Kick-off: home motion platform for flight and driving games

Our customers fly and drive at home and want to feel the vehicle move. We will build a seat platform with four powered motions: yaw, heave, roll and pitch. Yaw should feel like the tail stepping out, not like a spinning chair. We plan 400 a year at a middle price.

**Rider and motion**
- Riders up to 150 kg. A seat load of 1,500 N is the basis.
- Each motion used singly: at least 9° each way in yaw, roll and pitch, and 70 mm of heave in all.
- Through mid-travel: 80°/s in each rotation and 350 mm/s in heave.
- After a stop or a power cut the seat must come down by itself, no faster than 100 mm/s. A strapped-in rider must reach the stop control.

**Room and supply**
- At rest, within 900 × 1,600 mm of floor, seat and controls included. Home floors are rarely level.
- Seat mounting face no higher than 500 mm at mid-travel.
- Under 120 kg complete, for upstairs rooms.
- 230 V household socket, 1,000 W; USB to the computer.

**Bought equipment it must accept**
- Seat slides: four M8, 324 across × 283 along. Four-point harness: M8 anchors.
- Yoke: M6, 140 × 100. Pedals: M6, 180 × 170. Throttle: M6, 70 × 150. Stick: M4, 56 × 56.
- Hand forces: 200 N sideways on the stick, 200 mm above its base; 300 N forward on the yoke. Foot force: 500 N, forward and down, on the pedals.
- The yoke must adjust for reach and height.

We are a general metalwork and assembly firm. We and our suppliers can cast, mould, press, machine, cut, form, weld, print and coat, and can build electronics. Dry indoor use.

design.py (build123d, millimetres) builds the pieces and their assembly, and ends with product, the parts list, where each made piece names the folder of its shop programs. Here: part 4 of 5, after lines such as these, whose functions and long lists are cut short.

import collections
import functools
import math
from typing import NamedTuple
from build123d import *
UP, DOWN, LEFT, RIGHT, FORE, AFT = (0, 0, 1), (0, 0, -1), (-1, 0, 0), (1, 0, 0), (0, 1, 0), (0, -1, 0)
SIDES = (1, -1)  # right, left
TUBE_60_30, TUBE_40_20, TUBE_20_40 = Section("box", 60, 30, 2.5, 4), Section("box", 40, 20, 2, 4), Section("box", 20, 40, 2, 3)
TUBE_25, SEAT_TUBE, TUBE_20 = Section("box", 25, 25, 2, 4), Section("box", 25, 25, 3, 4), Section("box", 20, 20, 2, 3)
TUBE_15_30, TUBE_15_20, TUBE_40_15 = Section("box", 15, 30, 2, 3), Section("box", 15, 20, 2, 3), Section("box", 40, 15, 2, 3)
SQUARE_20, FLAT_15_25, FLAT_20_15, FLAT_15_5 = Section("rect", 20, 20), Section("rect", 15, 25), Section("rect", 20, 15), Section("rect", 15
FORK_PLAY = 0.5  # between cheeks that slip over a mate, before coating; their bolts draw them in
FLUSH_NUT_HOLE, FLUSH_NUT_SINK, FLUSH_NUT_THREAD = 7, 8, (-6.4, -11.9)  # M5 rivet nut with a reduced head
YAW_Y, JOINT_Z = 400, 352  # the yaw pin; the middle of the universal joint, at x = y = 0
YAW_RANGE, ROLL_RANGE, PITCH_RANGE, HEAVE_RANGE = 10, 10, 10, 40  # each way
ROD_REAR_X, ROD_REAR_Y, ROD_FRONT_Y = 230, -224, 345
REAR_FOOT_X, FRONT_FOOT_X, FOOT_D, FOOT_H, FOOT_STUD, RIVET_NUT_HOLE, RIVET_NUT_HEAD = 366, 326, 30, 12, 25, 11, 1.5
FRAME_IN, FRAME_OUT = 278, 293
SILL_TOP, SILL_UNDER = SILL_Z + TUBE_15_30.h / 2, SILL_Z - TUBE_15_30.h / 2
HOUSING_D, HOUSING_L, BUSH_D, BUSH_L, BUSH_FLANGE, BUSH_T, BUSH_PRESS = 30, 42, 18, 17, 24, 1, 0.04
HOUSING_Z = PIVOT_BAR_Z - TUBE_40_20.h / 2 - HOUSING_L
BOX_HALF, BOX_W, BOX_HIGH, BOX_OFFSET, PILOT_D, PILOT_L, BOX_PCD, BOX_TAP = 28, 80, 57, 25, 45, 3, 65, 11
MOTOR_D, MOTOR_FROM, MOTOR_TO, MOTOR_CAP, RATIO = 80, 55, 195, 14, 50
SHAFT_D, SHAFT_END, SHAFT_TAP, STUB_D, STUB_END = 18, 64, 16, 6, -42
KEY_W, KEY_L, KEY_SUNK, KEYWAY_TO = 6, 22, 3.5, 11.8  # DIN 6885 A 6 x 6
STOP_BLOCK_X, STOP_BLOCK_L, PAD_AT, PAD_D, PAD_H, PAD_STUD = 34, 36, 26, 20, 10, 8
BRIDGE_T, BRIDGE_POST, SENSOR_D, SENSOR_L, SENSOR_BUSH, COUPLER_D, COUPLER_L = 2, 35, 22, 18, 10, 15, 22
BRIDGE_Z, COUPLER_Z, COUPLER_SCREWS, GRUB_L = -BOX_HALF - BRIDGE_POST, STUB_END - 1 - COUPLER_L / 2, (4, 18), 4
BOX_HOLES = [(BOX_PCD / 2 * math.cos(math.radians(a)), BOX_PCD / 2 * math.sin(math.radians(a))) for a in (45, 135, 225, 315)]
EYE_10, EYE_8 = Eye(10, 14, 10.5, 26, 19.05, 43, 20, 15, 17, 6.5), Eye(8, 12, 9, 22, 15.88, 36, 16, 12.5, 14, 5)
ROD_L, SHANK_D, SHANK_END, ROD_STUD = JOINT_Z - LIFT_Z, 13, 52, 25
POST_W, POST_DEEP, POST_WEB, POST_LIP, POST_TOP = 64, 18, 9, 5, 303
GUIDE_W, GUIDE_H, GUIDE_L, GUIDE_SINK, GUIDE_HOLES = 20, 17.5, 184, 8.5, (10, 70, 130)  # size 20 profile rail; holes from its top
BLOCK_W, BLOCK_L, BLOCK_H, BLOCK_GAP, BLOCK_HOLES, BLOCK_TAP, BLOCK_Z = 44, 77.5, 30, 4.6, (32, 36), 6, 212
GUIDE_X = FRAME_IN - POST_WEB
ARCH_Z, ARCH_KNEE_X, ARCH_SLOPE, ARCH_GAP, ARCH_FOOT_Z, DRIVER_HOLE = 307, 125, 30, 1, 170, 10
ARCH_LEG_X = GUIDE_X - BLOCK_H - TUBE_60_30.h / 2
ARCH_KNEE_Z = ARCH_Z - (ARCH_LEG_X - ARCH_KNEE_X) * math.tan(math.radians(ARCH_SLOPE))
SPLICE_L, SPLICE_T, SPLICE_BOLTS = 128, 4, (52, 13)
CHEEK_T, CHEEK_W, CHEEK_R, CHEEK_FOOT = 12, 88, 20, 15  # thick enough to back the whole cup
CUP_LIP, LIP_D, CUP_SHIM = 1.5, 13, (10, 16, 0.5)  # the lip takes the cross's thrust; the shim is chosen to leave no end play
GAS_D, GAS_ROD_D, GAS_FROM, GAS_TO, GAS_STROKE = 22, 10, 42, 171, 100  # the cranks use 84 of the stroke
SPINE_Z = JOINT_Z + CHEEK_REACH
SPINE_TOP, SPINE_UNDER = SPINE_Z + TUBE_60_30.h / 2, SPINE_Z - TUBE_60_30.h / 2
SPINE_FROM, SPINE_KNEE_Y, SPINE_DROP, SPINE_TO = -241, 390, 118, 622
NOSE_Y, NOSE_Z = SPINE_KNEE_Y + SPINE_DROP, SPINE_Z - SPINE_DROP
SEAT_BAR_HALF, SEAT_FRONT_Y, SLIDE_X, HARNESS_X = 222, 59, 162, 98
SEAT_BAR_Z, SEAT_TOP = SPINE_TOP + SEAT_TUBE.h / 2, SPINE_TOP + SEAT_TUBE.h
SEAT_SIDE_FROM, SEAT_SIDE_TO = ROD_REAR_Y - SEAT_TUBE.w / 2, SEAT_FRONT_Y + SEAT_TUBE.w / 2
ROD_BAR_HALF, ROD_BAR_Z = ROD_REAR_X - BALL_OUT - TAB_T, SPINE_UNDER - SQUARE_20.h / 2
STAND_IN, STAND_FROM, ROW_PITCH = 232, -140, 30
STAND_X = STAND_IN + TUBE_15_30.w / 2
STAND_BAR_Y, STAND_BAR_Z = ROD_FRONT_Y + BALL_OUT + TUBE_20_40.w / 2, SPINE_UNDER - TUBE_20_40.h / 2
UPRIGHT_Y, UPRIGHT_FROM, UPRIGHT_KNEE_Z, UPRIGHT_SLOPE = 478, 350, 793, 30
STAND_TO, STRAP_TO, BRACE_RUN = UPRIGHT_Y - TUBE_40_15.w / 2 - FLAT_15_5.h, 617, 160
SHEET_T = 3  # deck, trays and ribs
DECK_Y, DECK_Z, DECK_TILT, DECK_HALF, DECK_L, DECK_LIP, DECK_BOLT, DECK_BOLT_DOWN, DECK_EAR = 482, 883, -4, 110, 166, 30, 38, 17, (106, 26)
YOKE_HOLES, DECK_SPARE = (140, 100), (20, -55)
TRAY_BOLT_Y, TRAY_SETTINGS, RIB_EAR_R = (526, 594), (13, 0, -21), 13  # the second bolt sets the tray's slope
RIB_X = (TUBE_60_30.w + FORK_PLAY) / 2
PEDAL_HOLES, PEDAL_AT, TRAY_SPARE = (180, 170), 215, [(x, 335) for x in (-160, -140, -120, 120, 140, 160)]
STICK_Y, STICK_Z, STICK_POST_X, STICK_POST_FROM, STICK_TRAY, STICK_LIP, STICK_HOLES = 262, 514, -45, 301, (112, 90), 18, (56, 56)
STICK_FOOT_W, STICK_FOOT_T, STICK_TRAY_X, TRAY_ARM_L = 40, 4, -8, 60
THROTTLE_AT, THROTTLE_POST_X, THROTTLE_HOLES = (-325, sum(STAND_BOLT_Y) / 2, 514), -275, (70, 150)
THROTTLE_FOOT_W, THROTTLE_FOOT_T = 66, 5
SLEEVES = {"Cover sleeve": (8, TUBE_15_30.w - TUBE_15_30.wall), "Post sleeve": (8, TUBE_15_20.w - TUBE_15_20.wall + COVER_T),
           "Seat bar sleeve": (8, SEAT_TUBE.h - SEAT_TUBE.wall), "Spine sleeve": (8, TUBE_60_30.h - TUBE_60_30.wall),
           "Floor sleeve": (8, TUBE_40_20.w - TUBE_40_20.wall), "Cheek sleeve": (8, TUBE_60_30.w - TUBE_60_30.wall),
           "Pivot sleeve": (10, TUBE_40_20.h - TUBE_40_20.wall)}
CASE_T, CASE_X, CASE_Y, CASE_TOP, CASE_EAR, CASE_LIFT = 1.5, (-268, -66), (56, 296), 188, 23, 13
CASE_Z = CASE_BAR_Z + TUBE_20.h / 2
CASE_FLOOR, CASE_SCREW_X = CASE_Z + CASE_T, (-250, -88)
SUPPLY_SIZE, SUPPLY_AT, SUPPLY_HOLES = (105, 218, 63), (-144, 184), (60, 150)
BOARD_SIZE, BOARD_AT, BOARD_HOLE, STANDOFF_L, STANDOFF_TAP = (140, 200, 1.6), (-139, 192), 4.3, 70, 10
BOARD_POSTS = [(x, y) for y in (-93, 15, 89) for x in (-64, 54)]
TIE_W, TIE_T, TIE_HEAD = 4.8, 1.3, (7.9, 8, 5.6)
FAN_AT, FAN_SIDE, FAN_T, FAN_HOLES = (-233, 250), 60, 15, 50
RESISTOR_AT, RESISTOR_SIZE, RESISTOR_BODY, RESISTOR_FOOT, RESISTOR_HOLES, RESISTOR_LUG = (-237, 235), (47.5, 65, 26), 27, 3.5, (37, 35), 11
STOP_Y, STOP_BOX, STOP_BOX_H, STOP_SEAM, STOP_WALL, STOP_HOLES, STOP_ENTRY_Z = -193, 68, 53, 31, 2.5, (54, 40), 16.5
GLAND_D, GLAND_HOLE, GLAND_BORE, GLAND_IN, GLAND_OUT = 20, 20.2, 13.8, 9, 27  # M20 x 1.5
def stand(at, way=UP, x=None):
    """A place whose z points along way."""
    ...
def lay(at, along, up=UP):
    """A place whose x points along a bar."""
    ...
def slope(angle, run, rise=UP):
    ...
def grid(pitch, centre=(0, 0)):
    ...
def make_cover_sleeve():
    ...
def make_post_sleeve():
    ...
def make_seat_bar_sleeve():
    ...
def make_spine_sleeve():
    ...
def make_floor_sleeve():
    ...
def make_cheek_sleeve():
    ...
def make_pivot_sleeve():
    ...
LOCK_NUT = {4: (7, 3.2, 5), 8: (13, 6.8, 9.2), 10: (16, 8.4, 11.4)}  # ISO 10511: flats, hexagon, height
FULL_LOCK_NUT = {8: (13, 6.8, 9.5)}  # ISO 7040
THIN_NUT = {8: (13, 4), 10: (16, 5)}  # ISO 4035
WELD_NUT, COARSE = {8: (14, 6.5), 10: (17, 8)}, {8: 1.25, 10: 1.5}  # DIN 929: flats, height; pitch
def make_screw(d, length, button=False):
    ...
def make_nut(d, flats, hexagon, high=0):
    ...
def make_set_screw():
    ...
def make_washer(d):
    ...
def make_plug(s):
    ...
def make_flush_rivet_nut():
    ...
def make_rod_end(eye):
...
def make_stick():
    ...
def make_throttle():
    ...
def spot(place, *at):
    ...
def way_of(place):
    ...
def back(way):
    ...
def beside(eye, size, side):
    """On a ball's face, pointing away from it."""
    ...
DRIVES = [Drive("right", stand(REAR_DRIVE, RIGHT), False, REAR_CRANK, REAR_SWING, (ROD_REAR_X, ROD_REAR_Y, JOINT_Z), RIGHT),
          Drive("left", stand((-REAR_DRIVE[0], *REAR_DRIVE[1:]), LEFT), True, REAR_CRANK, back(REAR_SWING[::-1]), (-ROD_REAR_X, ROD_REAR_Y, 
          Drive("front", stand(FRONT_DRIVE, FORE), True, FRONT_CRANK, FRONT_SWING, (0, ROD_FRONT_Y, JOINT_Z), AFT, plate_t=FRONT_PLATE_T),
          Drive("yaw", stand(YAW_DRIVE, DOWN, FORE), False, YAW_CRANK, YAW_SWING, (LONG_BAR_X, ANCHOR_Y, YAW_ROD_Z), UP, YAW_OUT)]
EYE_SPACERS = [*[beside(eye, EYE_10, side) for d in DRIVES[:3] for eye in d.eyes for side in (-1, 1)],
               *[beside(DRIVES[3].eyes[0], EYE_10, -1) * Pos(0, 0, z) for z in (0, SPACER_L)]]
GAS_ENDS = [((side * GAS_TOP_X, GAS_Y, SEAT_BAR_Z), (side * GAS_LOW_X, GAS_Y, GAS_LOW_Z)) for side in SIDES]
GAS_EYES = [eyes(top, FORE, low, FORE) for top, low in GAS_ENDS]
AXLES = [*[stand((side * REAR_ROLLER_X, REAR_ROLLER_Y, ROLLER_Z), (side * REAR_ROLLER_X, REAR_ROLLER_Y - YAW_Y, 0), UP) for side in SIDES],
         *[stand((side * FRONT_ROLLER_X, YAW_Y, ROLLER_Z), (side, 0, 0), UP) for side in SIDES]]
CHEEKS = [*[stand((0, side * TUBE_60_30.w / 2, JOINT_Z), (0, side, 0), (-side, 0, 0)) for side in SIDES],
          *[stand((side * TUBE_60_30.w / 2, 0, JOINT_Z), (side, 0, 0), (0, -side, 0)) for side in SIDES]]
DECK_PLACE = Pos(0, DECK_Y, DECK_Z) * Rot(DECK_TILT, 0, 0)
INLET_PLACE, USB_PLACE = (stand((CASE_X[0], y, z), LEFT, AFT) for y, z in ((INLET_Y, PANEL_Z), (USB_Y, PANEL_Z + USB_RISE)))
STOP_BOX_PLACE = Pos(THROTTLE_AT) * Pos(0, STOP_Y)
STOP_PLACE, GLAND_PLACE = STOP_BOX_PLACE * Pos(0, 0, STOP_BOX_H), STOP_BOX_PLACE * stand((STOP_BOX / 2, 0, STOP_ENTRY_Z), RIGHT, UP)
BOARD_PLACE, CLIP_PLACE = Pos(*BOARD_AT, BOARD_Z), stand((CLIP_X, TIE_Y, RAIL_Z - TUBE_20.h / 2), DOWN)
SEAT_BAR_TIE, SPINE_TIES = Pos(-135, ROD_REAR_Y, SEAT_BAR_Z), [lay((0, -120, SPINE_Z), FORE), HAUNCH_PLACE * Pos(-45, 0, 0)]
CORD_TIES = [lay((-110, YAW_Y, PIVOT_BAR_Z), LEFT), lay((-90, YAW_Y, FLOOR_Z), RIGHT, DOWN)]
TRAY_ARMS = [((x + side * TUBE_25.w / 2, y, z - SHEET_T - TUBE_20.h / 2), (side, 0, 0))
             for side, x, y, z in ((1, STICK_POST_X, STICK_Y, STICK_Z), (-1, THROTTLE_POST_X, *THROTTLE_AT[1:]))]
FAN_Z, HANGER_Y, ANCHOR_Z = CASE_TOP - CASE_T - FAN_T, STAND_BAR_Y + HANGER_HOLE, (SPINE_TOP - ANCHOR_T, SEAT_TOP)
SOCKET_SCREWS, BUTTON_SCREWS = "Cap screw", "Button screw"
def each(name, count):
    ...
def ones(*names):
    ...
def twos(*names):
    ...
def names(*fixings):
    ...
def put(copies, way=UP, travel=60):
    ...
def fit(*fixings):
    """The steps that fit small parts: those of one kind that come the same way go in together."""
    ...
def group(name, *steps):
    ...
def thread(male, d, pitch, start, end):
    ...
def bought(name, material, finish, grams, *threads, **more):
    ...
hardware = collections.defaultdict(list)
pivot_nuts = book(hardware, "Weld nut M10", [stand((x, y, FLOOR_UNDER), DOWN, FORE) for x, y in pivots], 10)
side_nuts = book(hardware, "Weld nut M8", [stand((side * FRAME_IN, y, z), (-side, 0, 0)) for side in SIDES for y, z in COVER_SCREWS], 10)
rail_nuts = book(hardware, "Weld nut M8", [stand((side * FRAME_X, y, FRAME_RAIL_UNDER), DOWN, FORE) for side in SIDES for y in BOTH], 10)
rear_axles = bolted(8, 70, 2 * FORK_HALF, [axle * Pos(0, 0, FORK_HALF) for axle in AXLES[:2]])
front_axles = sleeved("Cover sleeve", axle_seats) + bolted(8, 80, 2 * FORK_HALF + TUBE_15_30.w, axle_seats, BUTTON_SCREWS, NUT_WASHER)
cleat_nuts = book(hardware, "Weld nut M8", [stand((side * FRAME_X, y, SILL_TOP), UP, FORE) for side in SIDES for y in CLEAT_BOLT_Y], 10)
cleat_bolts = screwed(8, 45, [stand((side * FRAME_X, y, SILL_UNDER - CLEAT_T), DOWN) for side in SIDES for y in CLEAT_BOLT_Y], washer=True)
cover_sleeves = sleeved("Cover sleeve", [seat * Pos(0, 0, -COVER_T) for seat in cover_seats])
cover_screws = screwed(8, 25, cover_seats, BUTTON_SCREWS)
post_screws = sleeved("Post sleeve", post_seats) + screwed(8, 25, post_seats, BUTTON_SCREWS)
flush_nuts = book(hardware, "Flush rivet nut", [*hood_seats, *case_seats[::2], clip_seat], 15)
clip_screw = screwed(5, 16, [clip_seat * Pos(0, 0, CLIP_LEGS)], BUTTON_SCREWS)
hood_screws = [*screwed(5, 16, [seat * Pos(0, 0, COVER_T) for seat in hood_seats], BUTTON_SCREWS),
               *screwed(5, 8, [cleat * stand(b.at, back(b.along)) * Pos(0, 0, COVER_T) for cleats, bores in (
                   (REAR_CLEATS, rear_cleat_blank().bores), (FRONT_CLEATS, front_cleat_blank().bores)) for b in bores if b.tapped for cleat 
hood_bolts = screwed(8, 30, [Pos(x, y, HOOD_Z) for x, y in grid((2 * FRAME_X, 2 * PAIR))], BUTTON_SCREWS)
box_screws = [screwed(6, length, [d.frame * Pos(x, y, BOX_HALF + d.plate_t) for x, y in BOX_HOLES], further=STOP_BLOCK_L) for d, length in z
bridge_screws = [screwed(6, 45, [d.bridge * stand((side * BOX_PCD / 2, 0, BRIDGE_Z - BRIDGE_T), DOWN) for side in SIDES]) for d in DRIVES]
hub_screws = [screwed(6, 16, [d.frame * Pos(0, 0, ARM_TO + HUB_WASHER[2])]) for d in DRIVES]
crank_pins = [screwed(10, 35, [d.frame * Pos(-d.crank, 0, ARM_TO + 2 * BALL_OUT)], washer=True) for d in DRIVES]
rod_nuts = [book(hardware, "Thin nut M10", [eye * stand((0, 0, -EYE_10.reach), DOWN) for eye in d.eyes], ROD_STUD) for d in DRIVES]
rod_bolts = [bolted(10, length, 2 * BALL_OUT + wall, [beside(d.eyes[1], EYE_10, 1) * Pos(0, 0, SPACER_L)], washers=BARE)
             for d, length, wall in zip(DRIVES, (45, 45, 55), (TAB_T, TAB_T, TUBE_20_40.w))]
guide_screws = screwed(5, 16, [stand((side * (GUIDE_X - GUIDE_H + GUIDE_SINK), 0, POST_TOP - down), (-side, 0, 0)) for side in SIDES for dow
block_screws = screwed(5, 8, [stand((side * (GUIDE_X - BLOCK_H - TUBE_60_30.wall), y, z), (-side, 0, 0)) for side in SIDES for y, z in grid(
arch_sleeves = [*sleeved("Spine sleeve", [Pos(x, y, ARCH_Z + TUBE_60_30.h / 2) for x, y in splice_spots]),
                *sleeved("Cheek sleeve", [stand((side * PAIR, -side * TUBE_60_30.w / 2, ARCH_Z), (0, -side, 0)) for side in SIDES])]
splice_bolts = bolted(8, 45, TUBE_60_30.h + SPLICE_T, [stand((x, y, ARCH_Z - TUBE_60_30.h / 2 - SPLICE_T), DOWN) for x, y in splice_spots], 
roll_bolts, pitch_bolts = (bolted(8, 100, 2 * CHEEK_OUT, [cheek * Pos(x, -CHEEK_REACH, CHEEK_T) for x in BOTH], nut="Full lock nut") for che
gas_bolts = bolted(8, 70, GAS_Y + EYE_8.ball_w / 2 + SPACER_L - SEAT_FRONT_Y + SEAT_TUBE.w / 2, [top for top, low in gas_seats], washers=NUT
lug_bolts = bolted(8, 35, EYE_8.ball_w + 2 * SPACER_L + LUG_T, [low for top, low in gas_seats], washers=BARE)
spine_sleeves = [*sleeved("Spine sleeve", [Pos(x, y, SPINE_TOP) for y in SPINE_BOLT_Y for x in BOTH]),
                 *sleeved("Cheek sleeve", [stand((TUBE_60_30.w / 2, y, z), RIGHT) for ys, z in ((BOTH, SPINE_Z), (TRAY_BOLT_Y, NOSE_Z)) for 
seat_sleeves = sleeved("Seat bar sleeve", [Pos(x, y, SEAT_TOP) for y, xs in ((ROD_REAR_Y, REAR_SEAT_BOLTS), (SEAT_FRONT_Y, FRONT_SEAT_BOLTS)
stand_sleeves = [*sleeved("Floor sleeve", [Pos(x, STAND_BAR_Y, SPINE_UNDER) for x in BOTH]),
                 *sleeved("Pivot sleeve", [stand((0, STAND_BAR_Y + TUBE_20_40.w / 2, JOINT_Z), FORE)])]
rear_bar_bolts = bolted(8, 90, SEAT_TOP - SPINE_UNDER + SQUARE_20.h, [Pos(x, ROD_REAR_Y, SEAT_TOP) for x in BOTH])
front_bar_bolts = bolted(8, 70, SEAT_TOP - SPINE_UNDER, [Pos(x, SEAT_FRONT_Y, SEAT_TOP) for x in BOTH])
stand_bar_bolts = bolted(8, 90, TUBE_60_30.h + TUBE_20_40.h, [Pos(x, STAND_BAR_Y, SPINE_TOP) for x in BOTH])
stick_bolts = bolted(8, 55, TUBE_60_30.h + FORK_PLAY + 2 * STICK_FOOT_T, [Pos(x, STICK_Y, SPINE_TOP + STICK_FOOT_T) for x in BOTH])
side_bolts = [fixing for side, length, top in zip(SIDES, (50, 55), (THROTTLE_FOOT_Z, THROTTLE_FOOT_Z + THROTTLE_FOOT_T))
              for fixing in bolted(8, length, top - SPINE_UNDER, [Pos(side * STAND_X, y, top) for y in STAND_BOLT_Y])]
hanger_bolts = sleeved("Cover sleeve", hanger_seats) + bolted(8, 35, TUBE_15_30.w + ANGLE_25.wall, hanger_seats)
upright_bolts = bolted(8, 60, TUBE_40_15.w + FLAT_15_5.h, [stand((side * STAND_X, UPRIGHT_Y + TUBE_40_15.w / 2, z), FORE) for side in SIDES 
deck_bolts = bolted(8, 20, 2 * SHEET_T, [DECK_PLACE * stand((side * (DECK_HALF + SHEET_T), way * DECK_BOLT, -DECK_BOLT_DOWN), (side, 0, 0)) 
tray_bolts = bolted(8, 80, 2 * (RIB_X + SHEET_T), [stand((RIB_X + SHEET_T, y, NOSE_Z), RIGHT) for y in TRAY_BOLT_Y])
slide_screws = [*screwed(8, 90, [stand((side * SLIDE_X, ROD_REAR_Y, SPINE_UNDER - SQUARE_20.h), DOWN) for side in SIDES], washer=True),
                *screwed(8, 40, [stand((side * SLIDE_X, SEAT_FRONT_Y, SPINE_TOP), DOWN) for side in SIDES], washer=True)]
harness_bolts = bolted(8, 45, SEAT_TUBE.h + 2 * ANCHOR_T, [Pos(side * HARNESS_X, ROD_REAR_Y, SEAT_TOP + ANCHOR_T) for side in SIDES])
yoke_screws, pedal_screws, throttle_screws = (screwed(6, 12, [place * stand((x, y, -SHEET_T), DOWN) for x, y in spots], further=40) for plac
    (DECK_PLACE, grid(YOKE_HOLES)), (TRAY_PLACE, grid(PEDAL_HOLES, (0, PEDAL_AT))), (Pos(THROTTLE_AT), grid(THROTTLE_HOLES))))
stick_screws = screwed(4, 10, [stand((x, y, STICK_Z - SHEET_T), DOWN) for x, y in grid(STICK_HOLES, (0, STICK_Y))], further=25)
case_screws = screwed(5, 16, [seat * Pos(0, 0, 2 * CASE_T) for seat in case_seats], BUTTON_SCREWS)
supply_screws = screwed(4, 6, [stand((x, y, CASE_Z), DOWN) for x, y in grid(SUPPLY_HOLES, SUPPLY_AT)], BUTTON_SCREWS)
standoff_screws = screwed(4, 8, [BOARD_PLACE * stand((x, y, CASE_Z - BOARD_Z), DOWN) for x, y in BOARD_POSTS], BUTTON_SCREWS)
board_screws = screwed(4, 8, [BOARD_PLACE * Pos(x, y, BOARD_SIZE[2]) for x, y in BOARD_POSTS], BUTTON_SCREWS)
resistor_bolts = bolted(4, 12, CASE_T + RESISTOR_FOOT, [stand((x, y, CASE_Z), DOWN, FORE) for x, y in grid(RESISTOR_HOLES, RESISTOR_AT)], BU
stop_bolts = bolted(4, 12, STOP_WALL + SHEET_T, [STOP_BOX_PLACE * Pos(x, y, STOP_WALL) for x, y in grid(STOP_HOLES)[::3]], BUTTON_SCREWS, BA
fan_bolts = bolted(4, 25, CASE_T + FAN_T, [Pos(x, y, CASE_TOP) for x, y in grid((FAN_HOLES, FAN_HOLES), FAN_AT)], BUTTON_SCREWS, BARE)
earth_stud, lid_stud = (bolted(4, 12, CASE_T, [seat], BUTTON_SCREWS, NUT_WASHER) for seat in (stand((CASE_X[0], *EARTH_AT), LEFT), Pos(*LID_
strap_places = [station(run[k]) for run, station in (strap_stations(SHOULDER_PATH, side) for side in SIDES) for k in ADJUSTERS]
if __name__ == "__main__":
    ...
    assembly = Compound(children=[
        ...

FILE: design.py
        *[d.frame * stand((STUB_D / 2 + GRUB_L, 0, COUPLER_Z + z), RIGHT) * make_set_screw() for d in DRIVES for z in COUPLER_SCREWS],  # Set screw
        *[d.eyes[0] * Pos(0, 0, -ROD_L / 2) * make_push_rod() for d in DRIVES],  # Push rod
        *[eye * make_rod_end(EYE_10) for d in DRIVES for eye in d.eyes],  # Rod end
        *[eye * make_rod_ball(EYE_10) for d in DRIVES for eye in d.eyes],  # Rod ball
        *[place * make_eye_spacer() for place in EYE_SPACERS],  # Eye spacer

        *[lay((side * FRAME_IN, 0, SILL_TOP), UP, (-side, 0, 0)) * make_post() for side in SIDES],  # Post
        *[lay((side * GUIDE_X, 0, POST_TOP), UP, (-side, 0, 0)) * make_guide_rail() for side in SIDES],  # Guide rail
        *[lay((side * GUIDE_X, 0, BLOCK_Z), UP, (-side, 0, 0)) * make_carriage() for side in SIDES],  # Carriage
        *[lay((side * ARCH_GAP, 0, ARCH_Z), (side, 0, 0)) * make_arch_top() for side in SIDES],  # Arch top
        *[lay((side * ARCH_KNEE_X, 0, ARCH_Z), slope(-ARCH_SLOPE, (side, 0, 0)), slope(90 - ARCH_SLOPE, (side, 0, 0))) * make_arch_haunch() for side in SIDES],  # Arch haunch
        *[lay((side * ARCH_LEG_X, 0, ARCH_KNEE_Z), DOWN, (side, 0, 0)) * make_arch_leg() for side in SIDES],  # Arch leg
        Pos(0, 0, ARCH_Z - TUBE_60_30.h / 2 - SPLICE_T) * make_arch_splice(),  # Arch splice-1
        *[stand((side * ARCH_LEG_X, 0, ARCH_FOOT_Z), DOWN, FORE) * make_plug(TUBE_60_30) for side in SIDES],  # Arch plug
        *[place * make_cheek() for place in CHEEKS],  # Cheek
        *[place * stand((0, 0, CHEEK_T - CUP_LIP), DOWN) * make_cup_shim() for place in CHEEKS],  # Cup shim
        *[place * stand((0, 0, CHEEK_T - CUP_LIP - CUP_SHIM[2]), DOWN) * make_needle_cup() for place in CHEEKS],  # Needle cup
        Pos(0, 0, JOINT_Z) * make_cross(),  # Cross-1
        *[top * Rot(180, 0, 0) * make_gas_tube() for top, low in GAS_EYES],  # Gas spring tube
        *[low * Rot(180, 0, 0) * make_gas_rod() for top, low in GAS_EYES],  # Gas spring rod
        *[eye * make_rod_end(EYE_8) for pair in GAS_EYES for eye in pair],  # Gas eye
        *[eye * make_rod_ball(EYE_8) for pair in GAS_EYES for eye in pair],  # Gas ball
        *[beside(top, EYE_8, -1) * make_gas_spacer() for top, low in GAS_EYES],  # Gas spacer
        *[beside(eye, EYE_8, side) * make_lug_spacer() for top, low in GAS_EYES for eye, side in ((top, 1), (low, -1), (low, 1))],  # Lug spacer

        lay((0, SPINE_FROM, SPINE_Z), FORE) * make_spine(),  # Spine-1
        lay((0, SPINE_KNEE_Y, SPINE_Z), slope(-45, FORE), slope(45, FORE)) * make_spine_crank(),  # Spine crank-1
        lay((0, NOSE_Y, NOSE_Z), FORE) * make_spine_nose(),  # Spine nose-1
        *[stand((0, y, z), way) * make_plug(TUBE_60_30) for y, z, way in ((SPINE_FROM, SPINE_Z, AFT), (SPINE_TO, NOSE_Z, FORE))],  # Spine plug
        lay((-SEAT_BAR_HALF, ROD_REAR_Y, SEAT_BAR_Z), RIGHT) * make_rear_seat_bar(),  # Rear seat bar-1
        lay((-SEAT_BAR_HALF, SEAT_FRONT_Y, SEAT_BAR_Z), RIGHT) * make_front_seat_bar(),  # Front seat bar-1
        *[lay((side * SEAT_BAR_HALF, y, SPINE_TOP), (0, -side, 0)) * make_seat_side() for side, y in zip(SIDES, (SEAT_SIDE_TO, SEAT_SIDE_FROM))],  # Seat side
        lay((-ROD_BAR_HALF, ROD_REAR_Y, ROD_BAR_Z), RIGHT) * make_rod_bar(),  # Rod bar-1
        *[stand((side * ROD_BAR_HALF, ROD_REAR_Y, JOINT_Z), (side, 0, 0), (0, side, 0)) * make_rod_tab() for side in SIDES],  # Rod tab
        *[Pos(side * SLIDE_X, ROD_REAR_Y, SPINE_UNDER) * make_pillar() for side in SIDES],  # Pillar
        lay((-STAND_BAR_HALF, STAND_BAR_Y, STAND_BAR_Z), RIGHT) * make_stand_bar(),  # Stand bar-1
        lay((STAND_IN, HANGER_Y, SPINE_TOP - HANGER_L), UP, AFT) * make_right_hanger(),  # Right hanger-1
        lay((-STAND_IN, HANGER_Y, SPINE_TOP - HANGER_L), UP, RIGHT) * make_left_hanger(),  # Left hanger-1
        *[lay((side * STAND_X, STAND_FROM, SPINE_Z), FORE, (0, 0, side)) * make_stand_rail() for side in SIDES],  # Stand rail
        *[stand((side * STAND_X, STAND_FROM, SPINE_Z), AFT) * make_plug(TUBE_15_30) for side in SIDES],  # Rail plug
        *[lay((side * STAND_X, STAND_TO + FLAT_15_5.h / 2, SPINE_UNDER), UP, FORE) * make_stand_strap() for side in SIDES],  # Stand strap
        *[lay((side * STAND_X, STAND_TO - BRACE_RUN, SPINE_TOP), slope(45, FORE), slope(135, FORE)) * make_stand_brace() for side in SIDES],  # Stand brace
        *[lay((side * STAND_X, UPRIGHT_Y, UPRIGHT_FROM), UP, (side, 0, 0)) * make_upright() for side in SIDES],  # Upright
        *[stand((side * STAND_X, UPRIGHT_Y, UPRIGHT_FROM), DOWN, FORE) * make_plug(TUBE_40_15) for side in SIDES],  # Upright plug
        *[lay((side * STAND_X, UPRIGHT_Y, UPRIGHT_KNEE_Z), slope(UPRIGHT_SLOPE, (-side, 0, 0)), slope(90 - UPRIGHT_SLOPE, (side, 0, 0))) * make_upright_head() for side in SIDES],  # Upright head
        *[DECK_PLACE * stand((side * DECK_HALF, 0, -DECK_BOLT_DOWN), (side, 0, 0)) * make_deck_ear() for side in SIDES],  # Deck ear
        DECK_PLACE * Pos(0, 0, -SHEET_T) * make_deck(),  # Deck-1
        TRAY_PLACE * Pos(0, 0, -SHEET_T) * make_pedal_tray(),  # Pedal tray-1
        *[stand((x, TRAY_BOLT_Y[0], NOSE_Z), RIGHT) * make_tray_rib() for x in (RIB_X, -RIB_X - SHEET_T)],  # Tray rib
        *[Pos(0, STICK_Y, z) * make_stick_foot() for z in (SPINE_TOP, SPINE_UNDER - FORK_PLAY - STICK_FOOT_T)],  # Stick foot
        lay((STICK_POST_X, STICK_Y, STICK_POST_FROM), UP, FORE) * make_stick_post(),  # Stick post-1
        stand((STICK_POST_X, STICK_Y, STICK_POST_FROM), DOWN) * make_plug(TUBE_25),  # Post plug-1
        Pos(STICK_TRAY_X, STICK_Y, STICK_Z - SHEET_T) * make_stick_tray(),  # Stick tray-1
        Pos(THROTTLE_FOOT_X, THROTTLE_AT[1], THROTTLE_FOOT_Z) * make_throttle_foot(),  # Throttle foot-1
        lay((THROTTLE_POST_X, THROTTLE_AT[1], THROTTLE_FOOT_Z + THROTTLE_FOOT_T), UP, FORE) * make_throttle_post(),  # Throttle post-1
        Pos(THROTTLE_AT) * Pos(0, 0, -SHEET_T) * make_throttle_tray(),  # Throttle tray-1
        *[lay(at, way) * make_tray_arm() for at, way in TRAY_ARMS],  # Tray arm
        *[stand(at, way) * Pos(0, 0, TRAY_ARM_L) * make_plug(TUBE_20) for at, way in TRAY_ARMS],  # Arm plug

        Pos(0, 0, 0) * make_seat(),  # Seat-1
        Pos(0, 0, 0) * make_slot_bezel(1),  # Right bezel-1
        Pos(0, 0, 0) * make_slot_bezel(-1),  # Left bezel-1
        *[Pos(side * SLIDE_X, SLIDE_LOW[0], SEAT_TOP) * make_slide_low() for side in SIDES],  # Lower slide
        *[Pos(side * SLIDE_X, SLIDE_HIGH[0], SEAT_TOP + SLIDE_LOW_H) * make_slide_high() for side in SIDES],  # Upper slide
        Pos(0, 0, HANDLE_Z) * make_slide_handle(),  # Slide handle-1
        Pos(0, 0, 0) * make_strap(SHOULDER_PATH, 1),  # Right shoulder strap-1
        Pos(0, 0, 0) * make_strap(SHOULDER_PATH, -1),  # Left shoulder strap-1
        Pos(0, 0, 0) * make_strap(LAP_PATH, 1, LAP_TAIL),  # Right lap strap-1
        Pos(0, 0, 0) * make_strap(LAP_PATH, -1, LAP_TAIL),  # Left lap strap-1
        *[Location(plane) * make_adjuster() for plane in strap_places],  # Strap adjuster
        *[Pos(side * HARNESS_X, ROD_REAR_Y, z) * make_anchor() for z in ANCHOR_Z for side in SIDES],  # Strap anchor
        Pos(0, 0, 0) * make_buckle(),  # Buckle-1
        DECK_PLACE * make_yoke_base(),  # Yoke base-1
        DECK_PLACE * stand((0, -100, YOKE_SHAFT_Z), AFT) * make_yoke_shaft(),  # Yoke shaft-1
        DECK_PLACE * make_yoke_handle(),  # Yoke handle-1
        TRAY_PLACE * make_pedal_base(),  # Pedal base-1
        *[TRAY_PLACE * Pos(side * PEDAL_X, 0, 0) * make_pedal() for side in SIDES],  # Pedal
        *[TRAY_PLACE * Pos(side * PEDAL_X, y, z) * Rot(angle, 0, 0) * make_pedal_tread() for side in SIDES for (y, z), angle in PEDAL_TREADS],  # Pedal tread
        Pos(0, STICK_Y, STICK_Z) * make_stick(),  # Stick-1
        Pos(THROTTLE_AT) * make_throttle(),  # Throttle-1

        Pos(*CASE_MID, CASE_Z) * make_case(),  # Case-1
        Pos(*CASE_MID, CASE_TOP - CASE_T) * make_case_lid(),  # Case lid-1
        BOARD_PLACE * make_board(),  # Board-1
        *[BOARD_PLACE * Pos(x, y, -STANDOFF_L) * make_standoff() for x, y in BOARD_POSTS],  # Standoff
        Pos(*SUPPLY_AT, CASE_FLOOR) * make_supply(),  # Power supply-1
        INLET_PLACE * make_inlet(),  # Mains inlet-1
        USB_PLACE * make_usb_socket(),  # USB socket-1
        Pos(*FAN_AT, FAN_Z) * make_fan(),  # Fan-1
        Pos(*RESISTOR_AT, CASE_FLOOR) * make_brake_resistor(),  # Brake resistor-1
        STOP_BOX_PLACE * make_stop_box(),  # Stop box-1
        STOP_PLACE * Rot(180, 0, 0) * make_stop_box_lid(),  # Stop box lid-1
        STOP_PLACE * make_stop_body(),  # Stop button body-1
        STOP_PLACE * make_stop_head(),  # Stop button head-1
        STOP_PLACE * make_stop_contact(),  # Stop button contact-1
        *[place * stand((0, 0, -wall), DOWN) * make_panel_ring() for place, wall in ((STOP_PLACE, STOP_WALL), (USB_PLACE, CASE_T))],  # Panel ring
        GLAND_PLACE * make_gland(),  # Gland-1
        GLAND_PLACE * Pos(0, 0, 6.5) * make_gland_seal(),  # Gland seal-1
        GLAND_PLACE * stand((0, 0, -STOP_WALL), DOWN) * make_nut(GLAND_D, 24, 6),  # Gland nut-1
        CLIP_PLACE * make_cable_clip(),  # Cable clip-1
        SEAT_BAR_TIE * make_seat_bar_tie(),  # Seat bar tie-1
        *[place * make_spine_tie() for place in SPINE_TIES],  # Spine tie
        *[place * make_cord_tie() for place in CORD_TIES],  # Cord tie

        *[place * make_screw(4, 6, True) for place in hardware["Button screw M4x6"]],  # Button screw M4x6
        *[place * make_screw(4, 8, True) for place in hardware["Button screw M4x8"]],  # Button screw M4x8
        *[place * make_screw(4, 12, True) for place in hardware["Button screw M4x12"]],  # Button screw M4x12
        *[place * make_screw(4, 25, True) for place in hardware["Button screw M4x25"]],  # Button screw M4x25
        *[place * make_screw(5, 8, True) for place in hardware["Button screw M5x8"]],  # Button screw M5x8
        *[place * make_screw(5, 16, True) for place in hardware["Button screw M5x16"]],  # Button screw M5x16
        *[place * make_screw(8, 25, True) for place in hardware["Button screw M8x25"]],  # Button screw M8x25
        *[place * make_screw(8, 30, True) for place in hardware["Button screw M8x30"]],  # Button screw M8x30
        *[place * make_screw(8, 80, True) for place in hardware["Button screw M8x80"]],  # Button screw M8x80
        *[place * make_screw(10, 45, True) for place in hardware["Button screw M10x45"]],  # Button screw M10x45
        *[place * make_screw(4, 10) for place in hardware["Cap screw M4x10"]],  # Cap screw M4x10
        *[place * make_screw(5, 8) for place in hardware["Cap screw M5x8"]],  # Cap screw M5x8
        *[place * make_screw(5, 16) for place in hardware["Cap screw M5x16"]],  # Cap screw M5x16
        *[place * make_screw(6, 12) for place in hardware["Cap screw M6x12"]],  # Cap screw M6x12
        *[place * make_screw(6, 14) for place in hardware["Cap screw M6x14"]],  # Cap screw M6x14
        *[place * make_screw(6, 16) for place in hardware["Cap screw M6x16"]],  # Cap screw M6x16
        *[place * make_screw(6, 45) for place in hardware["Cap screw M6x45"]],  # Cap screw M6x45
        *[place * make_screw(8, 20) for place in hardware["Cap screw M8x20"]],  # Cap screw M8x20
        *[place * make_screw(8, 35) for place in hardware["Cap screw M8x35"]],  # Cap screw M8x35
        *[place * make_screw(8, 40) for place in hardware["Cap screw M8x40"]],  # Cap screw M8x40
        *[place * make_screw(8, 45) for place in hardware["Cap screw M8x45"]],  # Cap screw M8x45
        *[place * make_screw(8, 50) for place in hardware["Cap screw M8x50"]],  # Cap screw M8x50
        *[place * make_screw(8, 55) for place in hardware["Cap screw M8x55"]],  # Cap screw M8x55
        *[place * make_screw(8, 60) for place in hardware["Cap screw M8x60"]],  # Cap screw M8x60
        *[place * make_screw(8, 70) for place in hardware["Cap screw M8x70"]],  # Cap screw M8x70
        *[place * make_screw(8, 80) for place in hardware["Cap screw M8x80"]],  # Cap screw M8x80
        *[place * make_screw(8, 90) for place in hardware["Cap screw M8x90"]],  # Cap screw M8x90
        *[place * make_screw(8, 100) for place in hardware["Cap screw M8x100"]],  # Cap screw M8x100
        *[place * make_screw(10, 35) for place in hardware["Cap screw M10x35"]],  # Cap screw M10x35
        *[place * make_screw(10, 45) for place in hardware["Cap screw M10x45"]],  # Cap screw M10x45
        *[place * make_screw(10, 55) for place in hardware["Cap screw M10x55"]],  # Cap screw M10x55
        *[place * make_screw(10, 110) for place in hardware["Cap screw M10x110"]],  # Cap screw M10x110
        *[place * make_nut(4, *LOCK_NUT[4]) for place in hardware["Lock nut M4"]],  # Lock nut M4
        *[place * make_nut(8, *LOCK_NUT[8]) for place in hardware["Lock nut M8"]],  # Lock nut M8
        *[place * make_nut(10, *LOCK_NUT[10]) for place in hardware["Lock nut M10"]],  # Lock nut M10
        *[place * make_nut(8, *FULL_LOCK_NUT[8]) for place in hardware["Full lock nut M8"]],  # Full lock nut M8
        *[place * make_nut(8, *THIN_NUT[8]) for place in hardware["Thin nut M8"]],  # Thin nut M8
        *[place * make_nut(10, *THIN_NUT[10]) for place in hardware["Thin nut M10"]],  # Thin nut M10
        *[place * make_washer(4) for place in hardware["Washer M4"]],  # Washer M4
        *[place * make_washer(8) for place in hardware["Washer M8"]],  # Washer M8
        *[place * make_washer(10) for place in hardware["Washer M10"]],  # Washer M10
        *[place * make_nut(8, *WELD_NUT[8]) for place in hardware["Weld nut M8"]],  # Weld nut M8
        *[place * make_nut(10, *WELD_NUT[10]) for place in hardware["Weld nut M10"]],  # Weld nut M10
        *[place * make_cheek_sleeve() for place in hardware["Cheek sleeve"]],  # Cheek sleeve
        *[place * make_cover_sleeve() for place in hardware["Cover sleeve"]],  # Cover sleeve
        *[place * make_floor_sleeve() for place in hardware["Floor sleeve"]],  # Floor sleeve
        *[place * make_flush_rivet_nut() for place in hardware["Flush rivet nut"]],  # Flush rivet nut
        *[place * make_pivot_sleeve() for place in hardware["Pivot sleeve"]],  # Pivot sleeve
        *[place * make_post_sleeve() for place in hardware["Post sleeve"]],  # Post sleeve
        *[place * make_seat_bar_sleeve() for place in hardware["Seat bar sleeve"]],  # Seat bar sleeve
        *[place * make_spine_sleeve() for place in hardware["Spine sleeve"]],  # Spine sleeve
    ])

    FRAME_PAINT, COVER_PAINT, STEEL, BLACK = "#2a2d33 paint", "#2e2c2d paint", "mild steel S235", "#222224 plastic"
    FLOOR = ["Rear bar", "Front bar", "Long bar", "Bar flange", "Rear track", "Front track"]
    YAW = ["Right sill", "Left sill", "Right frame rail", "Left frame rail", "Frame leg", "Frame stile", "Cross tube", "Case bar", "Front beam", "Frame tie", "Pivot bar", "Pivot housing",
           "Fork", "Rear plate", "Front plate", "Drive plate", "Plate tie", "Crank stop", "Shelf", "Gas lug", "Front cleat", "Rear cleat", "Post", "Sensor bridge", "Crank hub",
           "Rear crank", "Front crank", "Yaw crank"]
    ARCH = ["Arch top", "Arch haunch", "Arch leg", "Arch splice", "Cheek"]
    TOP = ["Spine", "Spine crank", "Spine nose", "Rear seat bar", "Front seat bar", "Seat side", "Rod bar", "Rod tab", "Stand bar", "Right hanger", "Left hanger",
           "Stand rail", "Stand strap", "Stand brace", "Upright", "Upright head", "Deck ear", "Deck", "Pedal tray", "Tray rib", "Stick foot", "Stick post", "Stick tray",
           "Throttle foot", "Throttle post", "Throttle tray", "Tray arm"]

    def made(material, finish, *kinds):
        return {kind: {"folder": kind.lower().replace(" ", "_"), "material": material, "finish": finish} for kind in kinds}

    def standard(name):
        kind, size = name.rsplit(" ", 1)
        if kind == "Weld nut":
            d = int(size[1:])
            return bought(f"hexagon weld nut DIN929 {size}", STEEL, FRAME_PAINT, {8: 5, 10: 9.6}[d], thread(False, d, COARSE[d], (0, 0, 0), (0, 0, WELD_NUT[d][1])))
        if kind == "Full lock nut":
            return bought("prevailing-torque hexagon nut ISO7040 M8, class 10", "zinc steel", "zinc steel", 5.5, thread(False, 8, COARSE[8], (0, 0, 0), (0, 0, FULL_LOCK_NUT[8][1])))
        norm = {SOCKET_SCREWS: "ISO4762", BUTTON_SCREWS: "ISO7380", "Washer": "ISO7089", "Lock nut": "ISO10511", "Thin nut": "ISO4035"}[kind]
        return {"bought": f"{norm} {size}", "finish": "blackened steel" if kind == BUTTON_SCREWS else "zinc steel"}

    def plug(s):
        return bought(f"tube end plug or cap, plug for tube {max(s.w, s.h)} x {min(s.w, s.h)}", "polyethylene", BLACK, round(s.w * s.h / 160))

    def tapped(d, pitch, depth, spots, z=0):
        return [thread(False, d, pitch, (x, y, z), (x, y, z + depth)) for x, y in spots]

    GEARMOTOR = "brushed DC motor 24 V 250 W 4000 rpm with right-angle hypoid gearbox 50:1, 25 N m rated, 55 N m peak"
    SENSOR, ROLLER = "contactless angle sensor 22 mm, 5 V, 180 degrees, 6 mm shaft", "polyurethane roller 64 x 36 on two sealed ball bearings, bore 8"
    ROD_END, GAS_EYE = "rod end SI10 T/K to ISO 12240-4, M10 female, 14 kN", "rod end SI8 T/K to ISO 12240-4, M8 female, 10 kN"
    GUIDE, GAS = f"profile rail and carriage 20, standard, {GUIDE_L} long, 17.8 kN", f"gas spring 10/22, stroke {GAS_STROKE}, 700 N, M8 studs"
    SEAT, HARNESS = "reclining bucket seat on slides, M8 bottom mount", "four-point harness, 48 mm webbing, bolt-in"
    YOKE, PEDALS = "flight yoke, USB", "rudder pedals, USB"
    STOP, USB = "emergency stop station 68 x 68, 40 mm head, twist release, 1 NC", "panel socket USB type B, M22, with lead"
    GLAND = "cable gland M20 x 1.5, nylon, with a reducing seal for 5 to 9 mm"
    PANEL_THREAD = thread(True, 22, 1.5, (0, 0, -13), (0, 0, -0.5))

    pieces = {
        **made(STEEL, FRAME_PAINT, *FLOOR, *YAW, *ARCH, *TOP),
        **made("steel DC01", COVER_PAINT, "Rear hood", "Front hood", "Hood lap", "Grip cup", "Right cover", "Left cover", "Case", "Case lid"),
        **made("steel C45", "blackened steel", "Push rod"),
        **made("free-cutting steel 11SMnPb30", "zinc steel", "Yaw pin", "Hub washer", "Eye spacer", "Lug spacer", "Gas spacer", "Pillar"),
        **made(STEEL, "zinc steel", *SLEEVES),
        **made("FR4", "green plastic", "Board"),
        **{name: standard(name) for name in hardware if name[-1].isdigit()},
        "Cap screw M8x100": {"bought": "ISO4762 M8x100 10.9", "finish": "zinc steel"},
        "Floor plug": plug(TUBE_40_20), "Arch plug": plug(TUBE_60_30), "Spine plug": plug(TUBE_60_30), "Rail plug": plug(TUBE_15_30),
        "Upright plug": plug(TUBE_40_15), "Post plug": plug(TUBE_25), "Arm plug": plug(TUBE_20),
        "Rivet nut": bought("blind rivet nut M8, flat head, sheet 0.5-3, steel", "zinc steel", "zinc steel", 6.7, thread(False, 8, 1.25, (0, 0, -8.5), (0, 0, -16.5))),
        "Flush rivet nut": bought("blind rivet nut M5, reduced head, sheet 0.5-3, steel", "zinc steel", "zinc steel", 1.6,
                                  thread(False, 5, 0.8, *[(0, 0, z) for z in FLUSH_NUT_THREAD])),
        "Levelling foot": bought("steel levelling foot 30, M8 x 25", "zinc steel", "chrome", 45, thread(True, 8, 1.25, (0, 0, FOOT_H + FOOT_STUD), (0, 0, FOOT_H))),
        "Pivot bush": bought("polymer flange bush GFM-1618-17", "acetal (POM)", "dark grey plastic", 1.6),
        "Roller": bought(ROLLER, "polyurethane", "#3a3a3c plastic", 150),
        "Roller sleeve": bought(ROLLER, "bearing steel", "ground steel", 28),
        "Buffer": bought("rubber stop buffer 30 x 30, one stud M8 x 10", "rubber", "black rubber", 40, thread(True, 8, 1.25, (0, 0, 0), (0, 0, -10))),
        "Crank pad": bought(f"rubber stop buffer {PAD_D} x {PAD_H}, one stud M6 x {PAD_STUD}", "rubber", "black rubber", 8, thread(True, 6, 1, (0, 0, 0), (0, 0, -PAD_STUD))),
        "Gearbox": bought(GEARMOTOR, "aluminium A380", "silver paint", 1100, *[t for side in SIDES for t in tapped(6, 1, -side * BOX_TAP, BOX_HOLES, side * BOX_HALF)]),
        "Output shaft": bought(GEARMOTOR, "case-hardening steel 16MnCr5", "ground steel", 450, thread(False, 6, 1, (0, 0, SHAFT_END), (0, 0, SHAFT_END - SHAFT_TAP))),
        "Output bearing": bought(GEARMOTOR, "bearing steel", "ground steel", 69),
        "Motor": bought(GEARMOTOR, "steel", "black paint", 1500),
        "Armature": bought(GEARMOTOR, "steel", "copper", 1200),
        "Key": bought(f"parallel key DIN6885 A {KEY_W} x {KEY_W} x {KEY_L}, steel C45", "steel C45", "ground steel", 5.9),
        "Bridge post": bought(f"round spacer M6 x {BRIDGE_POST}, bore 6.4, outside 12, aluminium", "aluminium 6061-T6", "aluminium", 7.6),
        "Angle sensor": bought(SENSOR, "pa6", "black plastic", 14, thread(True, SENSOR_BUSH, 0.75, (0, 0, 7.5), (0, 0, 0))),
        "Sensor shaft": bought(SENSOR, "stainless steel 304", "ground steel", 8),
        "Sensor nut": bought("thin panel nut M10x0.75, hexagon 12, 2 thick, brass", "brass", "brass", 0.8, thread(False, SENSOR_BUSH, 0.75, (0, 0, 0), (0, 0, 2))),
        "Coupler": bought("beam coupler 6 x 6, 15 x 22, aluminium", "aluminium 7075-T6", "aluminium", 8,
                          *[thread(False, 3, 0.5, (COUPLER_D / 2, 0, z), (STUB_D / 2, 0, z)) for z in COUPLER_SCREWS]),
        "Set screw": {"bought": f"ISO4026 M3x{GRUB_L}"},
        "Rod end": bought(ROD_END, "zinc steel", "zinc steel", 55.1, thread(False, 10, 1.5, (0, 0, -EYE_10.reach), (0, 0, EYE_10.tapped - EYE_10.reach))),
        "Rod ball": bought(ROD_END, "bearing steel", "chrome", 16.9),
        "Gas eye": bought(GAS_EYE, "zinc steel", "zinc steel", 32.7, thread(False, 8, 1.25, (0, 0, -EYE_8.reach), (0, 0, EYE_8.tapped - EYE_8.reach))),
        "Gas ball": bought(GAS_EYE, "bearing steel", "chrome", 10.3),
        "Gas spring tube": bought(GAS, "steel", "black paint", 150, thread(True, 8, 1.25, (0, 0, EYE_8.reach - 12), (0, 0, EYE_8.reach))),
        "Gas spring rod": bought(GAS, "steel", "chrome", 80, thread(True, 8, 1.25, (0, 0, EYE_8.reach - 12), (0, 0, EYE_8.reach))),
        "Guide rail": bought(GUIDE, "bearing steel", "blackened steel", 400),

        "Carriage": bought(GUIDE, "bearing steel", "blackened steel", 300, *tapped(5, 0.8, -BLOCK_TAP, grid(BLOCK_HOLES[::-1]), BLOCK_H)),
        "Needle cup": bought("drawn-cup needle bearing BK1210, closed end", "bearing steel", "ground steel", 5.2),
        "Cup shim": bought("shim ring 10 x 16 x 0.5, steel, DIN 988", "steel", "ground steel", 0.5),
        "Cross": bought("universal joint cross, 12 mm trunnions, hardened and ground", "case-hardening steel 16MnCr5", "blackened steel", 230),
        "Seat": bought(SEAT, "steel frame, upholstered", "#2b2c2f leather", 11500),
        **{kind: bought(SEAT, "abs", "#1b1b1d plastic", 90) for kind in ("Right bezel", "Left bezel")},
        "Lower slide": bought(SEAT, "steel", "black paint", 520, *tapped(8, 1.25, SLIDE_LOW_H, [(0, y - SLIDE_LOW[0]) for y in (ROD_REAR_Y, SEAT_FRONT_Y)])),
        "Upper slide": bought(SEAT, "steel", "black paint", 430),
        "Slide handle": bought(SEAT, "steel", "black paint", 200),
        **{f"{side} {kind} strap": bought(f"{HARNESS}: {kind} strap", "fabric", "#f4260c fabric", grams) for side in ("Right", "Left") for kind, grams in (("shoulder", 110), ("lap", 60))},
        "Strap adjuster": bought(f"{HARNESS}: adjuster clip", "steel", "chrome", 45),
        "Strap anchor": bought(f"{HARNESS}: anchor plate", "steel", "zinc steel", 40),
        "Buckle": bought(f"{HARNESS}: buckle", "steel", "chrome", 320),
        "Yoke base": bought(YOKE, "abs", BLACK, 2500, *tapped(6, 1, 12, grid(YOKE_HOLES))),
        "Yoke shaft": bought(YOKE, "steel", "blackened steel", 240),
        "Yoke handle": bought(YOKE, "abs", BLACK, 650),
        "Pedal base": bought(PEDALS, "abs", BLACK, 1800, *tapped(6, 1, 10.5, grid(PEDAL_HOLES, (0, PEDAL_AT)))),
        "Pedal": bought(PEDALS, "abs", BLACK, 300),
        "Pedal tread": bought(PEDALS, "aluminium", "aluminium", 15),
        "Stick": bought("flight stick, USB", "abs", BLACK, 2500, *tapped(4, 0.7, 10, grid(STICK_HOLES))),
        "Throttle": bought("dual throttle, USB", "abs", BLACK, 2500, *tapped(6, 1, 12, grid(THROTTLE_HOLES))),
        "Standoff": bought(f"hexagon standoff M4 x {STANDOFF_L}, female-female, 7 across flats, brass", "brass", "brass", 23,
                           *tapped(4, 0.7, STANDOFF_TAP, [(0, 0)]), *tapped(4, 0.7, -STANDOFF_TAP, [(0, 0)], STANDOFF_L)),
        "Brake resistor": bought("wirewound resistor in an aluminium housing, 1 ohm, 100 W", "aluminium", "aluminium", 115),
        "Power supply": bought("enclosed power supply 100-240 V to 24 V, 42 A, 1000 W, with fan", "aluminium", "aluminium", 1530, *tapped(4, 0.7, 5, grid(SUPPLY_HOLES))),
        "Mains inlet": bought("IEC appliance inlet with switch and fuse, C14, 10 A, snap-in, 1.5 mm", "pa6", "black plastic", 28),
        "Stop box": bought(STOP, "abs", "grey plastic", 45),
        "Stop box lid": bought(STOP, "abs", "yellow plastic", 35),
        "Stop button body": bought(STOP, "pa6", "black plastic", 14, PANEL_THREAD),
        "Stop button head": bought(STOP, "pa6", "red plastic", 14),
        "Stop button contact": bought(STOP, "pa6", "grey plastic", 18),
        "USB socket": bought(USB, "pa6", "black plastic", 20, PANEL_THREAD),
        "Panel ring": bought("fixing ring M22x1.5", "pa6", "grey plastic", 2, thread(False, 22, 1.5, (0, 0, 0), (0, 0, 6))),
        "Gland": bought(GLAND, "pa6", "grey plastic", 10, thread(True, GLAND_D, 1.5, (0, 0, -GLAND_IN), (0, 0, -0.5))),
        "Gland seal": bought(GLAND, "rubber", "black rubber", 2.8),
        "Gland nut": bought("gland locknut M20x1.5", "pa6", "grey plastic", 2, thread(False, GLAND_D, 1.5, (0, 0, 0), (0, 0, 6))),
        "Cable clip": bought("nylon P-clip 18 mm, 12 wide, M5, black", "pa6", "black plastic", 1.8),
        **{kind: bought(f"nylon cable tie {TIE_W} x {long}, closed round a square-edged tube", "pa66", "black plastic", grams)
           for kind, long, grams in (("Seat bar tie", 160, 1.2), ("Cord tie", 200, 1.45), ("Spine tie", 250, 1.8))},
        "Fan": bought("axial fan 60 x 60 x 15, 24 V 2 W, 28 m3/h", "pbt", "black plastic", 41)}

    def of(k, *kinds):
        return [f"{kind}-{k}" for kind in kinds]

    def pair(k, kind):
        return [f"{kind}-{2 * k - 1}", f"{kind}-{2 * k}"]

    def spacers(k, end):
        """At the crank (0) or the far end (1) of a rod."""
        return each("Eye spacer", len(EYE_SPACERS))[4 * k - 4 + 2 * end:4 * k - 2 + 2 * end]

    numbered = list(enumerate(DRIVES, 1))
    arms = [*twos("Rear crank"), *ones("Front crank", "Yaw crank")]
    far_ends = [[pair(k, "Rod ball")[1], *spacers(k, 1)] for k, d in numbered]
    lug_spacers = [each("Lug spacer", 6)[k:k + 3] for k in (0, 3)]
    seat = [*ones("Seat", "Right bezel", "Left bezel", "Slide handle"), *twos("Lower slide", "Upper slide")]
    straps = [f"{side} {kind} strap-1" for kind in ("shoulder", "lap") for side in ("Right", "Left")]
    harness = [*straps, *each("Strap adjuster", 4), *each("Strap anchor", 4), "Buckle-1"]
    stop_button, plates = ones("Stop button body", "Stop button head", "Stop button contact"), [*twos("Rear plate"), *ones("Front plate", "Drive plate")]
    ties = {"Seat bar tie-1": "Rear seat bar-1", "Spine tie-1": "Spine-1", "Spine tie-2": "Arch haunch-2", "Cord tie-1": "Pivot bar-1", "Cord tie-2": "Front bar-1"}
    yoke, pedals = ones("Yoke base", "Yoke shaft", "Yoke handle"), ["Pedal base-1", *each("Pedal", 2), *each("Pedal tread", 6)]

    # The seat's slides and recliner and the controls' own movements are drawn locked, as part of the top frame
    bodies = {
        "floor frame": [*ones("Rear bar", "Front bar", "Yaw pin"), *far_ends[3], "Cord tie-2"],
        "yaw frame": [
            *ones("Right sill", "Left sill", "Right frame rail", "Left frame rail", "Case bar", "Front beam", "Frame tie", "Front plate", "Drive plate", "Plate tie", "Pivot bar",
                  "Pivot housing", "Pivot bush", "Rear hood", "Front hood", "Hood lap", "Right cover", "Left cover", "Case", "Case lid", "Board", "Power supply", "Mains inlet",
                  "USB socket", "Fan", "Brake resistor", "Cable clip", "Cord tie"),
            *twos("Frame stile", "Cross tube", "Rear plate", "Shelf", "Buffer", "Gas lug", "Rear cleat", "Front cleat", "Grip cup", "Post", "Guide rail"), "Panel ring-2",
            *[copy for kind in ("Frame leg", "Fork", "Roller sleeve", "Crank stop", "Gearbox", "Motor", "Sensor bridge", "Angle sensor", "Sensor nut") for copy in each(kind, 4)],
            *each("Crank pad", 8), *each("Output bearing", 8), *each("Bridge post", 8), *each("Standoff", 6), "Gas ball-2", "Gas ball-4", *lug_spacers[0][1:], *lug_spacers[1][1:],
            *names(side_nuts, rail_nuts, cleat_nuts, flush_nuts, rear_axles, front_axles, cleat_bolts, cover_sleeves, cover_screws, post_screws, hood_screws, hood_bolts, *box_screws,
                   *bridge_screws, guide_screws, lug_bolts, case_screws, supply_screws, standoff_screws, board_screws, resistor_bolts, fan_bolts, earth_stud, lid_stud, clip_screw)],
        "arch": [*twos("Arch top", "Arch haunch", "Arch leg", "Arch plug", "Carriage", "Cheek", "Cup shim", "Needle cup"), "Arch splice-1", "Spine tie-2",
                 *names(arch_sleeves, block_screws, splice_bolts, roll_bolts)],
        "cross": ["Cross-1"],
        "top frame": [
            *ones("Spine", "Spine crank", "Spine nose", "Rear seat bar", "Front seat bar", "Rod bar", "Stand bar", "Right hanger", "Left hanger", "Deck", "Pedal tray",
                  "Stick post", "Post plug", "Stick tray", "Throttle foot", "Throttle post", "Throttle tray", "Stick", "Throttle", "Stop box", "Stop box lid", "Panel ring",
                  "Gland", "Gland seal", "Gland nut", "Seat bar tie", "Spine tie"), *stop_button,
            *twos("Spine plug", "Seat side", "Rod tab", "Pillar", "Stand rail", "Rail plug", "Stand strap", "Stand brace", "Upright", "Upright plug", "Upright head", "Deck ear",
                  "Tray rib", "Gas spacer", "Stick foot", "Tray arm", "Arm plug"),
            *pair(2, "Cheek"), *pair(2, "Cup shim"), *pair(2, "Needle cup"), "Gas ball-1", "Gas ball-3", lug_spacers[0][0], lug_spacers[1][0], *far_ends[0], *far_ends[1], *far_ends[2],
            *seat, *harness, *yoke, *pedals,
            *names(pitch_bolts, gas_bolts, *rod_bolts, rear_bar_bolts, front_bar_bolts, stand_bar_bolts, stick_bolts, side_bolts, hanger_bolts, upright_bolts, deck_bolts,
                   tray_bolts, slide_screws, harness_bolts, yoke_screws, pedal_screws, throttle_screws, stick_screws, stop_bolts, spine_sleeves, seat_sleeves, stand_sleeves)],
        **{f"{d.name} crank": [*of(k, "Output shaft", "Key", "Crank hub", "Hub washer", "Coupler", "Sensor shaft"), arms[k - 1], pair(k, "Rod ball")[0], *spacers(k, 0),
                               *pair(k, "Set screw"), *names(hub_screws[k - 1], crank_pins[k - 1])] for k, d in numbered},
        **{f"{d.name} rod": [f"Push rod-{k}", *pair(k, "Rod end"), *names(rod_nuts[k - 1])] for k, d in numbered},
        **{f"{d.name} armature": [f"Armature-{k}"] for k, d in numbered},
        **{f"gas tube {k}": [f"Gas spring tube-{k}", pair(k, "Gas eye")[0]] for k in (1, 2)},
        **{f"gas rod {k}": [f"Gas spring rod-{k}", pair(k, "Gas eye")[1]] for k in (1, 2)},
        **{f"roller {k}": [f"Roller-{k}"] for k in (1, 2, 3, 4)}}

    def joined(how, *pairs):
        return [[a, b, how] for a, b in pairs]

    def welds(k, hand):
        """On the right (1) or the left (2)."""
        sill, rail, rear_leg, front_leg, stile = f"{hand} sill-1", f"{hand} frame rail-1", f"Frame leg-{k}", f"Frame leg-{k + 2}", f"Frame stile-{k}"
        return joined(
            "weld", (f"Rear track-{k}", "Rear bar-1"), (f"Front track-{k}", "Front bar-1"), *[(flange, f"Long bar-{k}") for flange in pair(k, "Bar flange")],
            *[(upright, bar) for upright in (rear_leg, front_leg, stile) for bar in (sill, rail)], ("Cross tube-1", rear_leg), ("Frame tie-1", rail),
            *[(copy, sill) for copy in ("Cross tube-2", "Case bar-1", "Front beam-1", f"Fork-{k + 2}", f"Shelf-{k}", f"Front cleat-{k}")],
            (f"Fork-{k}", "Cross tube-1"), (f"Fork-{k + 2}", "Pivot bar-1"), *[(f"Rear plate-{k}", tube) for tube in (*each("Cross tube", 2), "Plate tie-1")], (f"Gas lug-{k}", "Frame tie-1"),
            *zip(names(side_nuts)[4 * k - 4:], (sill, sill, rail, rail)), *zip(names(rail_nuts)[2 * k - 2:], (rail, rail)),
            *zip(names(cleat_nuts)[2 * k - 2:], (sill, sill)),
            of(k, "Arch top", "Arch haunch"), of(k, "Arch haunch", "Arch leg"), (f"Seat side-{k}", "Rear seat bar-1"), (f"Seat side-{k}", "Front seat bar-1"),
            (f"Rod tab-{k}", "Rod bar-1"), of(k, "Stand rail", "Stand strap"), of(k, "Stand rail", "Stand brace"), of(k, "Stand brace", "Stand strap"),
            of(k, "Upright", "Upright head"), of(k, "Upright head", "Deck ear"), (f"Tray rib-{k}", "Pedal tray-1"), (f"Stick foot-{k}", "Stick post-1"),
            (f"Grip cup-{k}", "Front hood-1"))

    joins = [
        *welds(1, "Right"), *welds(2, "Left"),
        *joined("weld", ones("Pivot housing", "Pivot bar"), ones("Front plate", "Front beam"), ("Drive plate-1", "Cross tube-2"), *zip(each("Crank hub", 4), arms),
                ones("Spine", "Spine crank"), ones("Spine crank", "Spine nose"), ones("Right hanger", "Stand bar"), ones("Left hanger", "Stand bar"),
                ones("Stick post", "Stick tray"), ones("Throttle foot", "Throttle post"), ones("Throttle post", "Throttle tray"), ones("Hood lap", "Front hood"),
                *[(f"Tray arm-{k}", f"{mount} {part}-1") for k, mount in ((1, "Stick"), (2, "Throttle")) for part in ("post", "tray")],
                *zip(each("Crank stop", 4), plates), *zip(names(pivot_nuts), ones("Front bar", "Long bar"))),
        *joined("tie", *ties.items()),
        # The tube plugs grip by thin ribs, and are drawn at the size of the bore
        *joined("press", *zip(each("Floor plug", 4), ones("Rear bar", "Rear bar", "Front bar", "Front bar")), *zip(each("Needle cup", 4), each("Cheek", 4)),
                *zip(twos("Arch plug", "Rail plug", "Upright plug", "Spine plug"), [*twos("Arch leg", "Stand rail", "Upright"), *ones("Spine", "Spine nose")]),
                ones("Post plug", "Stick post"), *zip(each("Arm plug", 2), each("Tray arm", 2)), ones("Pivot bush", "Pivot housing")),
        # Rivet nuts are upset behind the wall, and are drawn without that bulge
        *joined("crimp", *zip(each("Rivet nut", 4), ones("Rear bar", "Rear bar", "Front bar", "Front bar")),
                *zip(names(flush_nuts), [*[copy for hand in ("Right", "Left") for copy in ones("Frame tie", *[f"{hand} frame rail"] * 3)], *ones("Case bar", "Case bar", "Frame tie")])),
        # The webbing is laced through its adjusters and holds by friction
        *joined("clamp", *[(adjuster, straps[k - 1]) for k in (1, 2) for adjuster in pair(k, "Strap adjuster")]),
        *joined("snap", ones("Mains inlet", "Case"))]

    def joint(name, kind, on, moves, at, axis, reach=None):
        """reach: each way, or from and to."""
        span = {"range": list(reach) if isinstance(reach, tuple) else [-reach, reach]} if reach else {}
        return {"name": name, "type": kind, "on": on, "moves": moves, "at": list(at), "axis": list(axis), **span}

    CENTRE = (0, 0, JOINT_Z)
    # The axes share the cranks' travel, so each has its whole range only by itself, and the controller scales mixed commands to fit.
    # With all cranks on their pads, in any mix, roll and pitch stay under 11 degrees, and rod ends, gas springs, carriages and stand bar keep travel in hand.
    joints = [
        joint("yaw", "hinge", "floor frame", "yaw frame", (0, YAW_Y, HOUSING_Z + BUSH_L / 2), UP, YAW_RANGE),
        joint("heave", "slide", "yaw frame", "arch", (GUIDE_X - GUIDE_H, 0, BLOCK_Z), UP, HEAVE_RANGE),
        joint("roll", "hinge", "arch", "cross", CENTRE, FORE, ROLL_RANGE),
        joint("pitch", "hinge", "cross", "top frame", CENTRE, RIGHT, PITCH_RANGE),
        *[joint(f"{d.name} crank", "hinge", "yaw frame", f"{d.name} crank", spot(d.frame, 0, 0, 0), d.out, d.swing) for d in DRIVES],
        *[joint(f"{d.name} rod", "ball", f"{d.name} crank", f"{d.name} rod", d.near_end, d.out) for d in DRIVES],
        *[joint(f"{d.name} armature", "hinge", "yaw frame", f"{d.name} armature", spot(d.motor, 0, 0, MOTOR_FROM), way_of(d.motor)) for d in DRIVES],
        *[joint(f"gas eye {k}", "ball", "top frame", f"gas tube {k}", top, FORE) for k, (top, low) in enumerate(GAS_ENDS, 1)],
        *[joint(f"gas spring {k}", "slide", f"gas tube {k}", f"gas rod {k}", spot(top, 0, 0, -GAS_TO), way_of(low), GAS_STROKE / 2) for k, (top, low) in enumerate(GAS_EYES, 1)],
        *[joint(f"roller {k}", "hinge", "yaw frame", f"roller {k}", spot(axle, 0, 0, 0), way_of(axle)) for k, axle in enumerate(AXLES, 1)]]
    loops = [*[{"between": [f"{d.name} rod", "floor frame" if k == 4 else "top frame"], "type": "ball", "at": list(d.far_end), "axis": list(d.far_axis)} for k, d in numbered],
             *[{"between": [f"gas rod {k}", "yaw frame"], "type": "ball", "at": list(low), "axis": list(FORE)} for k, (top, low) in enumerate(GAS_ENDS, 1)]]

    def gearmotor(k, d):
        """With its sensor."""
        behind = back(d.out)
        return group(f"{d.name} gearmotor", put([*of(k, "Gearbox", "Output shaft", "Motor", "Armature"), *pair(k, "Output bearing")]),
                     put(f"Coupler-{k}", behind, 20), put(pair(k, "Bridge post"), behind),
                     group(f"{d.name} sensor", put(f"Sensor bridge-{k}"), put(of(k, "Angle sensor", "Sensor shaft"), behind, 30), put(f"Sensor nut-{k}", d.out, 30)),
                     put(f"@{d.name} sensor", behind, 30), *fit(bridge_screws[k - 1]), put(pair(k, "Set screw"), way_of(d.motor), 30))

    def crank(k, d):
        return [*fit(box_screws[k - 1]), *[put(pad, way_of(place), PAD_STUD + 2) for pad, place in zip(pair(k, "Crank pad"), d.pads)], put(f"Key-{k}", way_of(d.motor), 8),
                group(f"{d.name} crank", put(arms[k - 1]), put(f"Crank hub-{k}", back(d.out), 15)), put(f"@{d.name} crank", d.out, 26),
                put(f"Hub washer-{k}", d.out, 10), *fit(hub_screws[k - 1])]
